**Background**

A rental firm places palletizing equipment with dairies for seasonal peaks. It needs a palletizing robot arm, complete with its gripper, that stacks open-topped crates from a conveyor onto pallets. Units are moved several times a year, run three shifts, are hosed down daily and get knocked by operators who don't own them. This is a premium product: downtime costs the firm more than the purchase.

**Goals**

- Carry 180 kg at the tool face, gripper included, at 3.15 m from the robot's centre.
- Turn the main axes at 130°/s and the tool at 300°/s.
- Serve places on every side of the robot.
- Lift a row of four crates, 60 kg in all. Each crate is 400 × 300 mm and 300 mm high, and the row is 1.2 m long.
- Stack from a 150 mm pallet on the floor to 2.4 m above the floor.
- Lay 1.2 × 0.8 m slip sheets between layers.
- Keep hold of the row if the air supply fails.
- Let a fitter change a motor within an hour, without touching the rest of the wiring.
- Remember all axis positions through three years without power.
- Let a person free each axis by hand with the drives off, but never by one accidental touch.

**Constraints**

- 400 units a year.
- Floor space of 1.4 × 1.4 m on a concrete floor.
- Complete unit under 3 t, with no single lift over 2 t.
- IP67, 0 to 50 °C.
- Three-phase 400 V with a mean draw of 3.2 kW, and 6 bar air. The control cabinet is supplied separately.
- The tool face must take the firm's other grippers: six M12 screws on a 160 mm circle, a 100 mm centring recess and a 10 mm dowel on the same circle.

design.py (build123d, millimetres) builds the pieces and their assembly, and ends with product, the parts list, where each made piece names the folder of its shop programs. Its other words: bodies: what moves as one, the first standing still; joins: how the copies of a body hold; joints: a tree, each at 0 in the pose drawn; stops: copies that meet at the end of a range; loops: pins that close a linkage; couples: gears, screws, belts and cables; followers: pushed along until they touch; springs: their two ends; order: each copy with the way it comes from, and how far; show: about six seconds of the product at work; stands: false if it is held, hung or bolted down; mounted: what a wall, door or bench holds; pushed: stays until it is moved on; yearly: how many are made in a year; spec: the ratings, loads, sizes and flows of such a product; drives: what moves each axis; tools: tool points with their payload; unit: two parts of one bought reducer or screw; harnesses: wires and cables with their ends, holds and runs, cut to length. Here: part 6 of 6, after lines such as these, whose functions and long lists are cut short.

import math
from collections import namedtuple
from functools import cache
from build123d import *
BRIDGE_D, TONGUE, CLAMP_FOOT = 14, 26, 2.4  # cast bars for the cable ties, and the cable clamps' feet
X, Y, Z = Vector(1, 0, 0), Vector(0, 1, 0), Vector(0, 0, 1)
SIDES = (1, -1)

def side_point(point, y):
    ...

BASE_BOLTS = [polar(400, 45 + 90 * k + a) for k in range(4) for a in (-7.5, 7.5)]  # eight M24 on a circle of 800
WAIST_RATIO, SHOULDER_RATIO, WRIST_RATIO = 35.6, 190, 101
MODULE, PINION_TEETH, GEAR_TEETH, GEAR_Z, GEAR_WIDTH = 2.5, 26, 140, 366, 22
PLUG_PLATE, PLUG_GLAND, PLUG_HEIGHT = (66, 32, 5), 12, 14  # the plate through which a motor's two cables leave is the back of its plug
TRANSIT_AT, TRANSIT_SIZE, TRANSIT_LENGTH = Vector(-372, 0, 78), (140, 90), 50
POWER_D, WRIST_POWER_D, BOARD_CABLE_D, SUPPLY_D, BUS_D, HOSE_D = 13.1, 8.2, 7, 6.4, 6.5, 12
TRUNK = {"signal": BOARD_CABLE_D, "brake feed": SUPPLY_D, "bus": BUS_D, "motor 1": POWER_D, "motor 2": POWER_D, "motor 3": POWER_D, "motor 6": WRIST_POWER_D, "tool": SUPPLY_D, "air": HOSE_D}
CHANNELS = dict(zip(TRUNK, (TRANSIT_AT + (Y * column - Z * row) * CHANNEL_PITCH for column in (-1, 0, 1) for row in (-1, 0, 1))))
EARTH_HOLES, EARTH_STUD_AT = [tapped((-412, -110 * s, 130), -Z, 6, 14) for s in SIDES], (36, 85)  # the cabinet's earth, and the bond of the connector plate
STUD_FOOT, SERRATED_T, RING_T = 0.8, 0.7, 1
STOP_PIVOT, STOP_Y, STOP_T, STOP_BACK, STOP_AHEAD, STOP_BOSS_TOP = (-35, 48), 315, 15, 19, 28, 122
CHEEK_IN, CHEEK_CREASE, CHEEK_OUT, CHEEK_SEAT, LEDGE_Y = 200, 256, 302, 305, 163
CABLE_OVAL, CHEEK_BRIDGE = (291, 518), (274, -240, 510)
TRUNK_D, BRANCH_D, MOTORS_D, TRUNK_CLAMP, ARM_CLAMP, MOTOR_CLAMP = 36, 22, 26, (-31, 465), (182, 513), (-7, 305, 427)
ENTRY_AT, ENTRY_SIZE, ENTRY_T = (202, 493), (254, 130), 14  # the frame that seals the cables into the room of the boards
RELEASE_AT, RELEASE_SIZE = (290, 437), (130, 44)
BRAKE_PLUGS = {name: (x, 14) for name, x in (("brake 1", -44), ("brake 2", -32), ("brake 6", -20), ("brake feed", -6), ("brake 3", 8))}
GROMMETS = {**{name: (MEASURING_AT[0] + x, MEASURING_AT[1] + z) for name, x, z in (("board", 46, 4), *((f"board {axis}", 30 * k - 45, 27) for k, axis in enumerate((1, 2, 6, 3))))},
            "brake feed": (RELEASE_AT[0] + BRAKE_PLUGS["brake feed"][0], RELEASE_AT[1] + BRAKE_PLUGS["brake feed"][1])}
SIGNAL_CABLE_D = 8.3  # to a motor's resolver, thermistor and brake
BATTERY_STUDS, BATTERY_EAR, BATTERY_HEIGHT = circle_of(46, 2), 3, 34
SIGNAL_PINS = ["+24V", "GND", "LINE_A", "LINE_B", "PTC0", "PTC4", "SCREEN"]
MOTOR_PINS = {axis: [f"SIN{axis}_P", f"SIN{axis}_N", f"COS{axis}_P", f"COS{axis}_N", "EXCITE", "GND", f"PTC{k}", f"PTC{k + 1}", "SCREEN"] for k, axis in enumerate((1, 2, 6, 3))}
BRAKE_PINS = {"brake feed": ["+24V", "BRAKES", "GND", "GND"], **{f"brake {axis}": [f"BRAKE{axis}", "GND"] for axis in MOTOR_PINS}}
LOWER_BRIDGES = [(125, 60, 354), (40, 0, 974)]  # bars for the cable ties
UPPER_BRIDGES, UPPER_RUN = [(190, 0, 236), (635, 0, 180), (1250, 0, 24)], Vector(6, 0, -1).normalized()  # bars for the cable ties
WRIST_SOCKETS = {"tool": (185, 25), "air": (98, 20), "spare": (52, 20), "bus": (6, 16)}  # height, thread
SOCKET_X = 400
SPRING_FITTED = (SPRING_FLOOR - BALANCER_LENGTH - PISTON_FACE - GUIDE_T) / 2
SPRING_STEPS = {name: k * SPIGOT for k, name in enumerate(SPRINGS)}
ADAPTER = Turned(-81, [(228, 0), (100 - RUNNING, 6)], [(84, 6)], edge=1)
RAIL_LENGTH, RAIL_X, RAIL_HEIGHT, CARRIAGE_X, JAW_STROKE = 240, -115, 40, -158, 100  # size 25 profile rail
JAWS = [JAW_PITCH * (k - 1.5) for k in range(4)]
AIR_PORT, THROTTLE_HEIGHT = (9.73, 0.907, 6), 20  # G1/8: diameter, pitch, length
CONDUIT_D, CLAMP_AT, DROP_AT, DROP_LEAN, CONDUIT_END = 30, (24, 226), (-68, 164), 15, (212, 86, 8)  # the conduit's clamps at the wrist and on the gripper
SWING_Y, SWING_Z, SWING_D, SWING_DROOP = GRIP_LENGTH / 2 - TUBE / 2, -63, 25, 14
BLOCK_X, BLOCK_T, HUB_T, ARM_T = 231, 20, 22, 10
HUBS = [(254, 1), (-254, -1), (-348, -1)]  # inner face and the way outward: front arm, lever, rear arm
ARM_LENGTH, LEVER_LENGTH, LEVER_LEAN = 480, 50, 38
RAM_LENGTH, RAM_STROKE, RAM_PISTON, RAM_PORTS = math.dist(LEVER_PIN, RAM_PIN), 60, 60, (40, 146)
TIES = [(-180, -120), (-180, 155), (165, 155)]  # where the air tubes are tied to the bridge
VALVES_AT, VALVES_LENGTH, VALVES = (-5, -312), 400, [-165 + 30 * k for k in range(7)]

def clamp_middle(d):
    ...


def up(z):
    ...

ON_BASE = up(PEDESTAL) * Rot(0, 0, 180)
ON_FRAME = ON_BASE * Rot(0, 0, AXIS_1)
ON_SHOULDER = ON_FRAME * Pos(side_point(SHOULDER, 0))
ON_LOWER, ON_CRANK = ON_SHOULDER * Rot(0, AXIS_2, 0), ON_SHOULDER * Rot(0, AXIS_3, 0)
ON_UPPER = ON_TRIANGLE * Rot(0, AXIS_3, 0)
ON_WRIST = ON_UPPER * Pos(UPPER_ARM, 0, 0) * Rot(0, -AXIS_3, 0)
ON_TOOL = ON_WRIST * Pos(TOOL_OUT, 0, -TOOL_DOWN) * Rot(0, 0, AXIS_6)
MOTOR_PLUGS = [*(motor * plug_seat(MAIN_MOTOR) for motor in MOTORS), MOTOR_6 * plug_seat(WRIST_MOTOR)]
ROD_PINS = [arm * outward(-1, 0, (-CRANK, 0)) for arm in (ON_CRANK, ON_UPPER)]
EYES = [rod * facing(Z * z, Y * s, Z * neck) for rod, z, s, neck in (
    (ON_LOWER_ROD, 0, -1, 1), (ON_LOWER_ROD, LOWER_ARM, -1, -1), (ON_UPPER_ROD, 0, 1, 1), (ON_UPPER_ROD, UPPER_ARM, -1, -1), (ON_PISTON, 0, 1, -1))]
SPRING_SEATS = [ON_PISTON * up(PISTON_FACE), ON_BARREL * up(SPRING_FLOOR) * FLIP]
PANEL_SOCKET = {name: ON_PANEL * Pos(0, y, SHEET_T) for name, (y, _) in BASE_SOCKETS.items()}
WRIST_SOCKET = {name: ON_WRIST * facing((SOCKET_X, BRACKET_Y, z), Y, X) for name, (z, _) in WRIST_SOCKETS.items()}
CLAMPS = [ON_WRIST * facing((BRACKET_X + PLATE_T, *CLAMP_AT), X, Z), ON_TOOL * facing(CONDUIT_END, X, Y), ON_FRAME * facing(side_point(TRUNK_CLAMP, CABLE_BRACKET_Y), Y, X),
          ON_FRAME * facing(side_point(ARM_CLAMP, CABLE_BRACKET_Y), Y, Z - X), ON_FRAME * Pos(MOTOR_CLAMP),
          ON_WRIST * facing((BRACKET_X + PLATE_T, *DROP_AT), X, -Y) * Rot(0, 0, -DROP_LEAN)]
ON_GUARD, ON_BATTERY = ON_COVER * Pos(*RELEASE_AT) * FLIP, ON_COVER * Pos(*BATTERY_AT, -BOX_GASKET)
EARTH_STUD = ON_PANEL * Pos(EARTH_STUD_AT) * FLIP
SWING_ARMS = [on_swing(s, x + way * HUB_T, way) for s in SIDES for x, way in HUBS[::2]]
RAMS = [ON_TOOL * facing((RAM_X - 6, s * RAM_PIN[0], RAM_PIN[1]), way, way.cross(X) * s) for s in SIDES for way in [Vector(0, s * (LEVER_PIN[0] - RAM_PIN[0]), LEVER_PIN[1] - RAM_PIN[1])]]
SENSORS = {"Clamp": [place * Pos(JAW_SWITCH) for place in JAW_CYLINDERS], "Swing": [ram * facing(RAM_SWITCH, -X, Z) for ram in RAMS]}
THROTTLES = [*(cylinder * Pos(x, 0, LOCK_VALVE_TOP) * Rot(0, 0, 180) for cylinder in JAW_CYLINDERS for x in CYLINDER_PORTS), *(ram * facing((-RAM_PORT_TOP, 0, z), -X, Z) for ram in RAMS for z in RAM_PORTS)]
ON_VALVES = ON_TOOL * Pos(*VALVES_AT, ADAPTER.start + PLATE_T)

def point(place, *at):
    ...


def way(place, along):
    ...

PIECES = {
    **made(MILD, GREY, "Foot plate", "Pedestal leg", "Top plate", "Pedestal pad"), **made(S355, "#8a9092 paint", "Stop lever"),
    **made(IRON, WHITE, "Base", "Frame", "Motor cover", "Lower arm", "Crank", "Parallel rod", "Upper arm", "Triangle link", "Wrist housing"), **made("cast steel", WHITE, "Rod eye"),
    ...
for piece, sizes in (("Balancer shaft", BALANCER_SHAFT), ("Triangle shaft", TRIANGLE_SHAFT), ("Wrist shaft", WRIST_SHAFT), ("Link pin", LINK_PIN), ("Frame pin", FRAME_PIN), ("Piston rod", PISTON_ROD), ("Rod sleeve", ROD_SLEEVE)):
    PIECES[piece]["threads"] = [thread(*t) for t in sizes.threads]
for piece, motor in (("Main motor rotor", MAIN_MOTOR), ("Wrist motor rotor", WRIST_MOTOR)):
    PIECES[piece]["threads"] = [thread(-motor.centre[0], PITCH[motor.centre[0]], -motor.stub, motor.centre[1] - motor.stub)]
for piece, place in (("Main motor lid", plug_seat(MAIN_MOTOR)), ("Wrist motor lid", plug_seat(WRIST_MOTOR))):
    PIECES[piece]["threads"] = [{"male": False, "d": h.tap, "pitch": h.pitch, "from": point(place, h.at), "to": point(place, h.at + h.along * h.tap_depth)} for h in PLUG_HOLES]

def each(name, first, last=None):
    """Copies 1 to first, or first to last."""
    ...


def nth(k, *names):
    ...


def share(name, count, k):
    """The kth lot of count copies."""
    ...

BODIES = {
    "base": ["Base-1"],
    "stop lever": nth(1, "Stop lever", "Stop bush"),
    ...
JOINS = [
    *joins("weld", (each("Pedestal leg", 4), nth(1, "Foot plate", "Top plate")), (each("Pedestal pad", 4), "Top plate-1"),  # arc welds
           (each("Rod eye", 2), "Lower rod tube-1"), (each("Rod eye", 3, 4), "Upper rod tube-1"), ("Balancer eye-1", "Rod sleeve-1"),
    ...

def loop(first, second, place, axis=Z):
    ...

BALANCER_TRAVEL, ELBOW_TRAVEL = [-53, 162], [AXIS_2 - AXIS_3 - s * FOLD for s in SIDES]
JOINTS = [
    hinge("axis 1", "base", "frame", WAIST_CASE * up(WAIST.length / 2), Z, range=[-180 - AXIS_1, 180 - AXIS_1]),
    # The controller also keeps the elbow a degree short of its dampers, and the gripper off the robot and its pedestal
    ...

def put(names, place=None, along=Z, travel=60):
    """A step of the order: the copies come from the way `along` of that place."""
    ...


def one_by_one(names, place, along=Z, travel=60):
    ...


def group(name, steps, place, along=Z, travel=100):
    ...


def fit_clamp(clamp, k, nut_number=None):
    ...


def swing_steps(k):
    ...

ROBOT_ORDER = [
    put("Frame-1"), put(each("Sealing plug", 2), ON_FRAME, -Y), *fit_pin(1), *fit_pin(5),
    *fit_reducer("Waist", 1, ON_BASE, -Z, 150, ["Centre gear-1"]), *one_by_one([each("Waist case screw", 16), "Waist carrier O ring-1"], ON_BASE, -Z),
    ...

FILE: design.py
ORDER = [
    put("Foot plate-1"), *one_by_one([each("Pedestal leg", 4), "Top plate-1", each("Pedestal pad", 4), "Base dowel-1", "Base diamond pin-1", each("Anchor stud", 12), each("Anchor washer", 12), each("Anchor nut", 12)], ON_BASE),
    *group("robot", ROBOT_ORDER, ON_BASE),
    *({"put": [f"{name}-{k}"], "path": [[0, 0, 125], way(ON_BASE, Vector(0, math.copysign(400, y)))]} for k, (_, y) in enumerate(BASE_BOLTS, 1) for name in ("Base washer", "Base bolt")),
    *group("gripper", [
        put("Gripper deck-1"), *one_by_one([each("Side beam", 2), each("End beam", 2), each("Beam cap", 4), "Gripper bridge-1", each("Shaft block", 4), each("Tray pad", 2), each("Cylinder boss", 2),
                                            "Conduit bracket-1"], ON_TOOL, travel=80), *fit_clamp("Conduit clamp-2", 2),
        put(["Shaft bush-1", "Shaft bush-3"], ON_TOOL, X), put(["Shaft bush-2", "Shaft bush-4"], ON_TOOL, -X),
        *one_by_one([each("Jaw rail", 4), each("Rail washer", 16), each("Rail screw", 16)], ON_TOOL, -Z), put(each("Jaw carriage", 4), ON_TOOL, -X, 160),
        *(step for k in range(1, 5) for step in group(f"clamp cylinder {k}", [put(nth(k, "Clamp cylinder", "Clamp piston")), put(f"Jaw lug-{k}", ON_TOOL, -X)], ON_TOOL, Z, 130)),
        *one_by_one([each("Cylinder screw", 12), each("Clamp sensor", 4), each("Flow control valve", 8)], ON_TOOL),
        *one_by_one([each("Jaw spacer", 4), each("Jaw carrier", 8), each("Moving jaw", 4), each("Jaw washer", 16), each("Jaw screw", 16), each("Lug screw", 8),
                     "Fixed jaw-1", each("Spacer screw", 8), each("Carrier screw", 16)], ON_TOOL, -Z),
        put(each("Jaw lining", 4), ON_TOOL, X), put(each("Jaw lining", 5, 8), ON_TOOL, -X),
        *swing_steps(1), *swing_steps(2),
        *(step for k, ram in enumerate(RAMS, 1) for step in group(
            f"swing cylinder {k}", [put(nth(k, "Swing cylinder", "Swing piston")), *one_by_one([*nth(k, "Swing sensor", "Sensor clip"), share("Flow control valve", 2, k + 4)], ram, -X)], ON_TOOL, -X, 30)),
        put(each("Cylinder pivot screw", 4), ON_TOOL, -X, 30),
        *one_by_one(["Valve tray-1", each("Guard post", 4), "Valve terminal-1", each("Valve screw", 2), "Valve guard-1", each("Guard washer", 4), each("Guard screw", 4),
                     "Bridge dowel-1", "Bridge diamond pin-1", "Gripper adapter-1", "Tool dowel-1"], ON_TOOL)], ON_TOOL, -Z),
    *one_by_one([each("Gripper washer", 6), each("Gripper screw", 6)], ON_TOOL, -Z, 130)]


# ---------------------------------------------------------------- wiring
# The controller's cabinet is left out: its drives, contactors and stop circuit reach the robot through the sockets in the base.
# - Power socket, 400 V from the cabinet's four drives: motors 1, 2 and 3 take up to 18 A each (45 A for a moment) through 4 x 4 mm2, motor 6 takes 4 A through 4 x 1 mm2.
#   Each motor has its earth core, and the base its own earth screw. The four screens are clamped all round to the socket's shell and in the EMC glands of the motors' plugs;
#   the socket's nut bears on bare metal, and a wire bonds the connector plate to the base.
# - Signal socket 1: three screened pairs to the measurement board (24 V, the RS-485 line, the thermistor loop), and a cable of its own to the brake release board (24 V, and the 2.9 A brake output).
# - Measurement board, backed by the 3.6 V battery: four screened pairs to each motor's resolver and thermistor. Each screen has its pin at both ends.
# - Brake release board: passes the brake output on (0.8 A a motor, motor 6 0.5 A) through a fifth pair of the same cables. By hand, 24 V reach a brake only through two buttons in series.
#   A stop opens the cabinet's contactors; suppressor diodes take the coils' energy at about 33 V, so the brakes close at once.
# - Each cable passes the base's transit by itself, in its bare jacket. Behind it they are gathered into the sleeve, whose other end lies in the clamp over the waist.
# - The jackets end behind the cable entry. The cores go on to the boards in loops, so that the board cover comes 150 mm off before its plugs are drawn.
# - Each motor has one plug with two glands, one cable in each, so that motors and harness are changed apart.
# - Signal socket 2 (24 V 2 A), bus socket and air coupling (6 bar): through the arm to the hose bracket, and through the conduit to the valve terminal.
#   The gripper's M8 and M12 plugs are bought to IP67, which they reach when screwed home.
CORE_COLOURS = ["brown", "black", "blue", "grey", "white", "green", "yellow", "pink", "violet", "red", "orange"]


def spot(place, at, along, word="along"):
    return {"at": point(place, *at), word: way(place, Vector(along).normalized())}


def end(on, by, place, at, out, **more):
    return {"on": on, "by": by, **spot(place, at, out, "out"), **more}


def socket(on, copy, by, place, aside=(0, 0)):
    return end(on, by, place, (*aside, -18), -Z, drawn=copy, keyed="coded insert", fitted_in_place=True)  # the crimped contacts snap into it from behind


def tie(on, place, at, along, **more):
    return {"tie": on, **spot(place, at, along), **more}


def clamped(copy, k, d):
    return {"by": copy, **spot(CLAMPS[k - 1], side_point(clamp_middle(d), 0), Y)}


def led(place, *points):
    return [point(place, *p) for p in points]


def cable(kind, first, second, nets=(), amps=0.1, pins=(0, 0), **more):
    """Its cores take the pins in turn, counted on from `pins` at its two ends."""
    marked = {"PE": "green-yellow", "SC": "screen"}
    cores = [[net, *(str(pin + k) for pin in pins), *([marked[net[:2]]] if net[:2] in marked else [CORE_COLOURS[k - 1], amps.get(net, 0.1) if isinstance(amps, dict) else amps])] for k, net in enumerate(nets, 1)]
    return {"kind": kind, "from": first, "to": second, **({"cores": cores} if cores else {}), **more}


def screened(power, k):
    """Its braid lies in the kth clamp on the socket's shell, and in the gland of the motor's plug."""
    return {**power, "cores": [*power["cores"], ["SCREEN", f"clamp{k}", "gland", "screen"]]}


def bare_cores(jacket, plug, nets, mm2, first=0):
    return [[net, f"{jacket} cores.{first + k}", f"{plug}.{k}", f"{mm2} mm2 flex {CORE_COLOURS[first + k - 1]}", BRAKE_AMPS[net] if mm2 > 0.25 else 0.1] for k, net in enumerate(nets, 1)]


def earth_screw(k):
    return end(f"Earth screw-{k}", "ring M6", ON_BASE, EARTH_HOLES[k - 1].at + Z * SERRATED_T, -X, row=[0, 0, 1])


def hose(first, second, d, colour):
    return cable(f"{colour} PU hose", first, second, d=d)


def tool_lines(first, second, bus, air):
    return [cable("4x0.75 black robot cable", f"{first} tool", f"{second} tool", ["+24V tool", "+24V valves", "0V tool", "PE tool"], 2, d=SUPPLY_D),  # the pins of an A-coded M12 supply socket
            cable(f"{bus} Cat5 robot cable", f"{first} bus", f"{second} bus", d=BUS_D), hose(f"{first} air", f"{second} air", HOSE_D, air)]  # the bus cable's two pairs are not listed


MOTOR_LIDS = {1: "Main motor lid-1", 2: "Main motor lid-2", 3: "Main motor lid-3", 6: "Wrist motor lid-1"}
BRAKE_AMPS = {"+24V": 1, "BRAKES": 2.9, "GND": 1.5, "BRAKE1": 0.8, "BRAKE2": 0.8, "BRAKE3": 0.8, "BRAKE6": 0.5}
BESIDE_BAR = (BRIDGE_D + BRANCH_D) / 2 + 1
WAIST_LOOP, JACKET_END = 1600, 12
SLEEVE_AT, SLEEVE_WAY = (-205, -28, 76), (1, -0.45, 0)
# Where the cables that share a socket leave its back (up, across), and the free lengths from each socket to the transit and on to the sleeve.
POWER_LEADS, SIGNAL_LEADS = {"motor 1": (13, 0), "motor 2": (0, -4), "motor 3": (-13, 0), "motor 6": (0, 9)}, {"signal": (4, 0), "brake feed": (-4, 0)}
TRUNK_LEADS = {"signal": (210, 147), "brake feed": (210, 145), "bus": (230, 146), "motor 1": (205, 149), "motor 2": (205, 147), "motor 3": (205, 149), "motor 6": (205, 156), "tool": (210, 153), "air": (230, 155)}
SERVICE_LOOPS = [  # from the end of a jacket to a plug: free length, and the way
    ("board", "board", 225, [(235, 232, 520), (262, 245, 560), (230, 258, 545)]), ("brake feed", "brake feed", 225, [(320, 232, 450), (375, 246, 450), (320, 260, 450)]),
    *((f"board {axis}", f"board {axis}", 225, [(x - 6, 232, 500), (x - 6, 246, 445), (x - 6, 260, 500)]) for axis in MOTOR_PINS for x in GROMMETS[f"board {axis}"][:1]),
    *((f"board {axis}", f"brake {axis}", 290, [(x + 10, 226, 560), (x + 60, 228, 575), (to - 10, 232, 520), (to, 245, 470)])
      for axis in MOTOR_PINS for x, to in [(GROMMETS[f"board {axis}"][0], RELEASE_AT[0] + BRAKE_PLUGS[f"brake {axis}"][0])])]
MOTOR_LEADS = ("motor", 1, (445, 570, 470, 350)), ("resolver", -1, (430, 605, 470, 365))  # side, and free lengths to motors 1, 2, 3 and 6
ROBOT_HARNESS = {
    "name": "Robot", "after": "Motor cable clamp-1",
    "ends": {
        **{f"base {name}": socket("Connector plate-1", "Power socket-1", "M40 21", PANEL_SOCKET["power"], aside) for name, aside in POWER_LEADS.items()},  # one socket, with 17 pins and the four screen clamps
        **{f"base {name}": socket("Connector plate-1", "Signal socket-1", "M23 12", PANEL_SOCKET["signal"], aside) for name, aside in SIGNAL_LEADS.items()},
        "base tool": socket("Connector plate-1", "Signal socket-2", "M23 12", PANEL_SOCKET["tool"]), "base bus": socket("Connector plate-1", "Bus socket-1", "M12 4", PANEL_SOCKET["bus"]),
        "base air": end("Air coupling-1", "fitting", PANEL_SOCKET["air"], (0, 0, -18), -Z), "wrist air": end("Air coupling-2", "fitting", WRIST_SOCKET["air"], (0, 0, -18), -Z),
        "wrist tool": socket("Hose bracket-1", "Tool connector-1", "heavy-duty 6", WRIST_SOCKET["tool"]), "wrist bus": socket("Hose bracket-1", "Bus socket-2", "M12 4", WRIST_SOCKET["bus"]),
        "earth": earth_screw(1),
        **{f"{name} cores": {"by": "strip", "body": "frame", **spot(ON_FRAME, side_point(p, CHEEK_IN + JACKET_END), Y)} for name, p in GROMMETS.items()},
        "board": {"board": "Measurement board-1", "ref": "J1", "keyed": "numbered sleeves"},
        **{f"board {axis}": {"board": "Measurement board-1", "ref": f"J{k}", "keyed": "numbered sleeves"} for k, axis in enumerate(MOTOR_PINS, 2)},
        **{name: {"board": "Brake release board-1", "ref": f"J{k}", "keyed": "numbered sleeves"} for k, name in enumerate(BRAKE_PLUGS, 1)},
        **{f"{what} {axis}": end(lid, f"heavy-duty {pins}", MOTOR_PLUGS[k - 1], (s * PLUG_GLAND, 0, PLUG_HEIGHT), Z, drawn=f"Motor plug-{k}", keyed="cut corner", amps=25, mm2=4)
           for k, (axis, lid) in enumerate(MOTOR_LIDS.items(), 1) for what, s, pins in (("motor", 1, 5), ("resolver", -1, 12))}},  # the fifth is the gland's screen contact
    "holds": {
        **{f"{name} channel": {"by": "Cable transit-1", **spot(ON_BASE, at + X * TRANSIT_LENGTH / 2, X), "after": "Cable transit-1"} for name, at in CHANNELS.items()},
        "sleeve": spot(ON_BASE, SLEEVE_AT, SLEEVE_WAY),
        "waist": clamped("Trunk clamp-1", 3, TRUNK_D), "shoulder": clamped("Branch clamp-1", 4, BRANCH_D), "left": clamped("Motor cable clamp-1", 5, MOTORS_D),
        **{f"{name} entry": {"by": "Cable entry-1", **spot(ON_FRAME, side_point(p, CHEEK_IN - ENTRY_T / 2), Y), "after": "Cable entry-1"} for name, p in GROMMETS.items()},
        "right": tie("Frame-1", ON_FRAME, Vector(12, TONGUE) + CHEEK_BRIDGE, Y),
        **{f"lower {k}": tie("Lower arm-1", ON_LOWER, Z * TONGUE - X * BESIDE_BAR + p, Z, after="Lower arm-1") for k, p in enumerate(LOWER_BRIDGES, 1)},
        **{f"upper {k}": tie("Upper arm-1", ON_UPPER, UPPER_RUN * TONGUE - Z * BESIDE_BAR + p, UPPER_RUN, after="Upper arm-1") for k, p in enumerate(UPPER_BRIDGES, 1)},
        **{f"wrist {k}": tie("Wrist housing-1", ON_WRIST, (122, s * 58, -171), (2, 3 * s, 0)) for k, s in enumerate(SIDES, 1)}},
    "runs": [
        *([f"base {name}", inside, f"{name} channel", outside, "sleeve"] for name, (inside, outside) in TRUNK_LEADS.items()),
        ["base motor 1", 185, "earth"], *([f"{name} entry", JACKET_END + ENTRY_T / 2, f"{name} cores"] for name in GROMMETS),
        *({"via": [f"{cores} cores", length, *led(ON_FRAME, *points), plug], "cover": "twisted"} for cores, plug, length, points in SERVICE_LOOPS),
        # A loose loop round axis 1 winds up and unwinds on the pan as the waist turns.
        {"via": ["sleeve", WAIST_LOOP, *led(ON_BASE, (-120, -110, 50), (0, -235, 32), (205, -120, 32), (205, 110, 32), (50, 190, 32), (-50, 110, 45), (-25, 30, 105), (0, 0, 200)), "waist"], "cover": "sleeve"},
        {"via": ["waist", 210, *led(ON_FRAME, (55, 0, 522), (115, -3, 512)), "shoulder",
                 740, *led(ON_SHOULDER, (-30, 30, -40)), *led(ON_LOWER, (70, 55, 190)), "lower 1", 635, "lower 2", 655, *led(ON_LOWER, (8, 0, 1140), (-15, 0, 1280)), *led(ON_UPPER, (-5, 0, 145)),
                 "upper 1", 450, "upper 2", 637, "upper 3"], "cover": "ties"},
        ["waist", 360, *led(ON_FRAME, (60, 35, 535), (175, 105, 515)), "board entry"], ["waist", 390, *led(ON_FRAME, (0, 62, 535), (12, 190, 455)), "left"],
        ["waist", 565, *led(ON_FRAME, (62, 10, 535), (200, 10, 480), (285, -90, 500)), "right"],
        *([f"board {axis} entry", length, *led(ON_FRAME, (x, 115, 500), (20, 180, 452)), "left"] for axis, x, length in ((1, 69, 345), (2, 84, 365))),
        ["board 3 entry", 450, *led(ON_FRAME, (245, 0, 470)), "right"], ["board 6 entry", 330, *led(ON_FRAME, (85, 80, 490), (100, 10, 485)), "shoulder"],
        ["waist", 455, *led(ON_FRAME, (62, 25, 535), (230, 70, 470)), "brake feed entry"],
        *({"via": run, "cover": "sleeve"} if what == "motor" else run for what, s, lengths in MOTOR_LEADS for run in (
            ["left", lengths[0], *led(ON_FRAME, (-15, 385, 480), (-85 - 12 * s, 410, 590), (-128 - 14 * s, 335, 665)), f"{what} 1"],
            ["left", lengths[1], *led(ON_FRAME, (70, 410, 432), (215 - 14 * s, 540, 480 + 10 * s), (295 - 14 * s, 582, 610)), f"{what} 2"],
            ["right", lengths[2], *led(ON_FRAME, (292 + 6 * s, -400, 510), (300 + 14 * s, -555, 580)), f"{what} 3"],
            ["wrist 1", lengths[3], *led(ON_WRIST, (200, 128, -174), (292 - 8 * s, 135, -140), (290 - 13 * s, 112, -80)), f"{what} 6"])),
        *(["upper 3", 345, *led(ON_WRIST, (5, 12 * s, -115), (85, 22 * s, -165)), f"wrist {k}"] for k, s in enumerate(SIDES, 1)),
        *(["wrist 2", length, *led(ON_WRIST, (215, -135 - 6 * k, -173), (335, -150, -150), (390, -140, -60), (SOCKET_X, -50, WRIST_SOCKETS[name][0] - 12)), f"wrist {name}"]
          for k, (name, length) in enumerate((("tool", 715), ("air", 640), ("bus", 575))))],
    "wires": [["PE", "base motor 1.17", "earth.1", "4 mm2 green-yellow"], *bare_cores("board", "board", SIGNAL_PINS, 0.25), *bare_cores("brake feed", "brake feed", BRAKE_PINS["brake feed"], 0.75),
              *(wire for axis, nets in MOTOR_PINS.items() for wire in bare_cores(f"board {axis}", f"board {axis}", nets, 0.25) + bare_cores(f"board {axis}", f"brake {axis}", BRAKE_PINS[f"brake {axis}"], 0.5, len(nets)))],
    "cables": [
        *(screened(cable(f"4x{1 if axis == 6 else 4} black screened robot cable", f"base motor {axis}", f"motor {axis}", [f"{phase}{axis}" for phase in ("U", "V", "W", "PE")], 4 if axis == 6 else 18, (4 * k, 0),
                         d=TRUNK[f"motor {axis}"]), k + 1) for k, axis in enumerate(MOTOR_LIDS)),
        *(cable("4x2x0.25+2x0.5 black screened twisted pair robot cable", f"board {axis} cores", f"resolver {axis}", nets + BRAKE_PINS[f"brake {axis}"], BRAKE_AMPS, d=SIGNAL_CABLE_D) for axis, nets in MOTOR_PINS.items()),
        cable("3x2x0.25 black screened twisted pair robot cable", "base signal", "board cores", SIGNAL_PINS, 0.3, d=BOARD_CABLE_D),
        cable("4x0.75 black robot cable", "base brake feed", "brake feed cores", BRAKE_PINS["brake feed"], BRAKE_AMPS, (8, 0), d=SUPPLY_D), *tool_lines("base", "wrist", "black", "blue")]}

PLATE_BOND = {
    "name": "Plate bond", "after": "Earth screw-2", "ends": {"plate": end("Earth stud-1", "ring M6", EARTH_STUD, (0, 0, STUD_FOOT + SERRATED_T), -Y, row=way(EARTH_STUD, Z)), "base": earth_screw(2)},
    "runs": [["plate", 230, *led(ON_BASE, (-520, 165, 125), (-480, 140, 125)), "base"]], "wires": [["PE", "plate.1", "base.1", "6 mm2 green-yellow"]]}
# The battery's plug comes out through the hatch with it.
BATTERY_PLUG = (10, -10, 52)
BATTERY_LEAD = {
    "name": "Battery lead", "after": "Board screw-1", "ends": {"board": {"board": "Measurement board-1", "ref": "J6"}, "plug": {"by": "JST SM 2", "body": "frame", **spot(ON_BATTERY, BATTERY_PLUG, -X, "out"), "mates": "Battery tail.plug"}},
    "runs": [["board", 200, "plug"]], "wires": [["BATTERY", "board.1", "plug.1", "AWG24 red", 0.05], ["GND", "board.2", "plug.2", "AWG24 black", 0.05]]}
BATTERY_TAIL = {
    "name": "Battery tail", "after": "Battery nut-1",
    "ends": {"battery": end("Battery-1", "lead", ON_BATTERY, (25, 8, BATTERY_HEIGHT), Z, pitch=8, row=way(ON_BATTERY, Y)), "plug": {"by": "JST SM 2", "body": "frame", **spot(ON_BATTERY, BATTERY_PLUG, X, "out"), "mates": "Battery lead.plug"}},
    "runs": [["battery", 60, "plug"]], "wires": [["BATTERY", "battery.1", "plug.1", "AWG24 red", 0.05], ["GND", "battery.2", "plug.2", "AWG24 black", 0.05]]}
CONDUIT_LENGTH = 1560  # a wider loop than this cell needs, for the whole range of axis 6
TOOL_HARNESS = {
    "name": "Tool",
    "ends": {"wrist tool": end("Tool connector-1", "lead", WRIST_SOCKET["tool"], (0, 0, 66), Z), "wrist air": end("Air coupling-2", "fitting", WRIST_SOCKET["air"], (0, 0, 22), Z),
             "wrist bus": end("Bus socket-2", "M12 4", WRIST_SOCKET["bus"], (0, 0, 22), Z), "valves air": end("Valve terminal-1", "fitting", ON_VALVES, (172, 38, 18), Y),
             **{f"valves {name}": end("Valve terminal-1", "M12 4", ON_VALVES, (x, 38, 42), Y, keyed="A and D coding") for name, x in (("tool", 145), ("bus", 170))}},
    "holds": {"wrist": clamped("Conduit clamp-1", 1, CONDUIT_D), "drop": clamped("Conduit clamp-3", 6, CONDUIT_D), "gripper": clamped("Conduit clamp-2", 2, CONDUIT_D)},
    "runs": [["wrist tool", 285, *led(ON_WRIST, (398, 200, 215)), "wrist"], ["wrist air", 1045, *led(ON_WRIST, (370, 200, 60), (290, 330, -70), (215, 400, 50), (310, 250, 215)), "wrist"],
             ["wrist bus", 1005, *led(ON_WRIST, (350, 240, -60), (270, 350, -85), (215, 412, 55), (310, 262, 220)), "wrist"],
             {"via": ["wrist", 162, "drop", CONDUIT_LENGTH, *led(ON_WRIST, (429, -133, -54)), *led(ON_TOOL, (320, -175, 70), (405, -200, -80), (402, -140, -145), (370, -50, 20), (280, 40, 113)), "gripper"],
              "cover": "conduit 23"},
             *(["gripper", length, *led(ON_TOOL, (225, 60, -62), (185, -100, -55)), f"valves {name}"] for name, length in (("tool", 420), ("bus", 415), ("air", 455)))],
    "cables": tool_lines("wrist", "valves", "green", "blue")}


def valve_port(valve, port, s=1):
    return end("Valve terminal-1", "fitting", ON_VALVES, (VALVES[valve] + 14 * port - 7, 38 * s, 18), Y * s)


def jaw_port(k, port):
    return end(f"Flow control valve-{2 * k - 1 + port}", "fitting", THROTTLES[2 * k - 2 + port], (0, 0, THROTTLE_HEIGHT), Z)


def swing_port(k, port):
    return jaw_port(k + len(JAWS), port)


TUBE_TIES = {
    **{f"bridge {k}": tie("Gripper bridge-1", ON_TOOL, (x, y, ADAPTER.start + (16 if x < 0 else 7)), Y) for k, (x, y) in enumerate(TIES, 1)},
    **{f"shaft {j}": tie(f"Swing shaft-{(j + 1) // 2}", ON_TOOL, (x, s * SWING_Y, SWING_Z + SWING_D / 2 + 4), X) for j, (s, x) in enumerate(((s, x) for s in SIDES for x in (150, -150)), 1)},
    **{f"arm {j}": tie(f"Swing arm-{j}", arm, (200, 0, ARM_T + 4), X) for j, arm in enumerate(SWING_ARMS, 1)}}
ACROSS_BRIDGE = ["bridge 1", 280, *led(ON_TOOL, (TIES[0][0], 20, ADAPTER.start + 38)), "bridge 2"]


def tubes(name, *lines):
    """Air tubes, each (valve's port, far port, diameter, way); a way lists lengths, points and ties. The thin ones carry vacuum; a line with no diameter is a sensor's lead."""
    ends, runs = {}, []
    for k, (first, second, _, route) in enumerate(lines, 1):
        ends.update({f"valve {k}": first, f"port {k}": second})
        stops = [f"valve {k}", *route, f"port {k}"]
        named = [j for j, stop in enumerate(stops) if isinstance(stop, str)]
        runs += [stops[a:b + 1] for a, b in zip(named, named[1:]) if stops[a:b + 1] not in runs]
    return {"name": name, "after": "Valve screw-1", "ends": ends, "holds": {key: hold for key, hold in TUBE_TIES.items() if any(key in run for run in runs)},
            "runs": [{"via": run, "cover": "ties"} if run == ACROSS_BRIDGE else run for run in runs],
            "cables": [hose(f"valve {k}", f"port {k}", d, "blue" if d > 6 else "black") if d else cable("3x0.14 black sensor cable", f"valve {k}", f"port {k}", d=3, amps=0.05)
                       for k, (_, _, d, _) in enumerate(lines, 1)]}


def vacuum_line(j, *route):
    s, out = SIDES[(j - 1) // 2], SIDES[(j - 1) % 2]
    cup = end(f"Suction cup-{j}", "fitting", SWING_ARMS[j - 1], (ARM_LENGTH - 28, 0, ARM_T + 11), -X)
    return valve_port(0, j % 2, s), cup, 6, [*route, *led(ON_TOOL, (60 * out, s * (SWING_Y - 50), SWING_Z + 30)), f"shaft {j}", 410 if out > 0 else 505, *led(ON_TOOL, *((out * x, s * SWING_Y, SWING_Z + 44) for x in (BLOCK_X, abs(HUBS[1 - out][0]) + 2 * HUB_T))),
                                             *led(SWING_ARMS[j - 1], (60, 0, 50)), f"arm {j}", 255]


def sensor_line(socket_number, s, use, k, *route):
    return (end("Valve terminal-1", "M8 3", ON_VALVES, (30 + 16 * socket_number, 38 * s, 18), Y * s, keyed="numbered sleeves"),
            end(f"{use} sensor-{k}", "lead", SENSORS[use][k - 1], (0, 0, 0), Z), None, list(route))


HARNESSES = [
    ROBOT_HARNESS, PLATE_BOND, BATTERY_LEAD, BATTERY_TAIL, TOOL_HARNESS,
    tubes("Left air tubes", vacuum_line(2, 160, *ACROSS_BRIDGE, 515), vacuum_line(1, 165, *ACROSS_BRIDGE, 570), (valve_port(1, 0), swing_port(1, 0), 8, [165, *ACROSS_BRIDGE, 235]),
          *((valve_port(k - 1, port), jaw_port(k, port), 8, [near, *ACROSS_BRIDGE, far]) for k, port, near, far in ((3, 0, 175, 240), (3, 1, 185, 380), (4, 0, 195, 375), (4, 1, 205, 475))),
          *(sensor_line(n, 1, use, k, near, *ACROSS_BRIDGE, far) for n, use, k, near, far in ((1, "Swing", 1, 290, 260), (2, "Clamp", 3, 305, 325), (3, "Clamp", 4, 325, 450)))),
    *(tubes(f"{use} sensor {k}", sensor_line(n, s, use, k, length)) for n, s, use, k, length in ((4, 1, "Clamp", 2, 90), (2, -1, "Clamp", 1, 45), (1, -1, "Swing", 2, 425))),
    tubes("Swing 1 tube 2", (valve_port(1, 1), swing_port(1, 1), 10, [630, *led(ON_TOOL, (-60, -170, -40), (110, -120, -60), (165, 0, -62)), "bridge 3", 700, *led(
        ON_TOOL, (120, 300, -50), (-60, 385, -40), (-230, 385, -30))])),
    tubes("Vacuum tube 3", vacuum_line(3, 415)), tubes("Vacuum tube 4", vacuum_line(4, 335)),
    *(tubes(f"{name} tube {port + 1}", (valve_port(valve, port, s), far(k, port), 8, route)) for name, valve, s, far, k, routes in (
        ("Jaw 2", 4, 1, jaw_port, 2, ([190], [225])), ("Swing 2", 5, -1, swing_port, 2, ([335], [350])),
        ("Jaw 1", 6, -1, jaw_port, 1, ([290, *led(ON_TOOL, (-40, -410, -52), (-75, -430, -10), (-35, -422, 25))], [175]))) for port, route in enumerate(routes))]

CLOSED, OPEN = ({f"jaw {k}": travel for k in range(1, 5)} for travel in (0.7 * JAW_STROKE, 0))

product = {
    "name": "Four-axis palletizing industrial robot arm, 180 kg, 3.15 m, on a pedestal with a clamp gripper",
    "yearly": 400,
    "pieces": PIECES, "bodies": BODIES, "joins": JOINS, "joints": JOINTS, "order": ORDER, "harnesses": HARNESSES,
    "loops": [loop("parallel rod", "upper arm", ROD_PINS[1]), loop("lower rod", "triangle", EYES[1]), loop("upper rod", "wrist", EYES[3]), loop("balancer rod", "frame", EYES[4]),
              *(loop(f"swing piston {k}", f"sheet arms {k}", ram * up(RAM_LENGTH), Y) for k, ram in enumerate(RAMS, 1))],
    "couples": [
        {"follows": "centre gear", "drive": "axis 1", "ratio": -WAIST_RATIO, "between": ["Centre gear-1", "Waist eccentric shaft-1"], "unit": True},
        {"follows": "rotor 1", "drive": "centre gear", "ratio": -GEAR_TEETH / PINION_TEETH, "between": ["Waist pinion-1", "Centre gear-1"]},
        {"follows": "rotor 2", "drive": "axis 2", "ratio": SHOULDER_RATIO, "between": ["Shoulder input gear-1", "Shoulder eccentric shaft-1"], "unit": True},
        {"follows": "rotor 3", "drive": "axis 3", "ratio": -SHOULDER_RATIO, "between": ["Shoulder input gear-2", "Shoulder eccentric shaft-4"], "unit": True},
        {"follows": "rotor 6", "drive": "axis 6", "ratio": WRIST_RATIO, "between": ["Tool input gear-1", "Tool eccentric shaft-1"], "unit": True},
        {"follows": "guide stroke", "drive": "balancer stroke", "ratio": 0.5, "between": ["Spring guide-1", "Balancer piston-1"]}],  # no gear: it floats between two like packs of springs
    "followers": [{"joint": "stop lever", "between": ["Stop lever-1", "Frame-1"], "pushed": True}],
    "stops": [*({"joint": "stop lever", "at": at, "between": ["Stop lever-1", "Base-1"]} for at in (0, STOP_BACK + STOP_AHEAD)),
              *({"joint": "button lid", "at": at, "between": ["Button lid-1", "Button guard-1"]} for at in (0, 180)),
              *({"joint": "elbow", "at": at, "between": pair} for at, pair in zip(ELBOW_TRAVEL, (["Upper arm-1", "Damper-4"], ["Crank-1", "Damper-3"])))],
    "springs": [{"copy": f"{name} spring-{k}", "from": [body, point(seat, 0, 0, step)], "to": ["spring guide", point(seat, 0, 0, SPRING_FITTED - step)]} for name, step in SPRING_STEPS.items()
                for k, (seat, body) in enumerate(zip(SPRING_SEATS, ("balancer rod", "balancer")), 1)],
    "drives": [
        *({"joint": f"axis {k}", "by": nth(k, "Main motor stator", "Main motor rotor"), "rated": rated, "peak": peak, "speed": 130, "brake": True} for k, rated, peak in ((1, 4400, 9000), (2, 4900, 12000), (3, 4900, 12000))),
        {"joint": "axis 6", "by": nth(1, "Wrist motor stator", "Wrist motor rotor"), "rated": 600, "peak": 1500, "speed": 300, "brake": True},
        *({"joint": f"jaw {k}", "by": nth(k, "Clamp cylinder", "Clamp piston"), "rated": 1050, "peak": 1050, "speed": 300} for k in range(1, 5)),
        *({"joint": f"swing {k}", "by": nth(k, "Swing cylinder", "Swing piston"), "rated": 420, "peak": 480, "speed": 150} for k in (1, 2))],
    "tools": [{"on": "Tool flange-1", "at": point(ON_TOOL), "payload_kg": 180}],  # the gripper's 107 kg count toward the 180, which leaves 73 for the cases
    "show": [{"move": CLOSED, "seconds": 0.4}, {"move": {"axis 2": -36, "axis 3": -72}, "seconds": 1.1}, {"move": {"axis 1": -120, "axis 2": -10, "axis 3": -80, "axis 6": 90}, "seconds": 1.5},
             {"move": {"axis 2": 22, "axis 3": -48}, "seconds": 0.9}, {"move": OPEN, "seconds": 0.4},
             {"move": {"axis 1": -50, "axis 2": -30, "axis 3": -66, "axis 6": 0, "swing 1": RAM_STROKE, "swing 2": RAM_STROKE}, "seconds": 1.2},
             {"move": {"axis 1": 0, "axis 2": 0, "axis 3": 0, "swing 1": 0, "swing 2": 0}, "seconds": 1.4}],
    "stands": False, "mounted": ["Foot plate-1", *each("Anchor stud", 12)],
    "spec": {"grams": 2640000,
             "volts": 400, "watts": 3200, "ip": 67, "celsius": [0, 50]}}  # IP67 holds for the robot's drives, sockets and boards, not for the gripper, whose valve terminal falls short
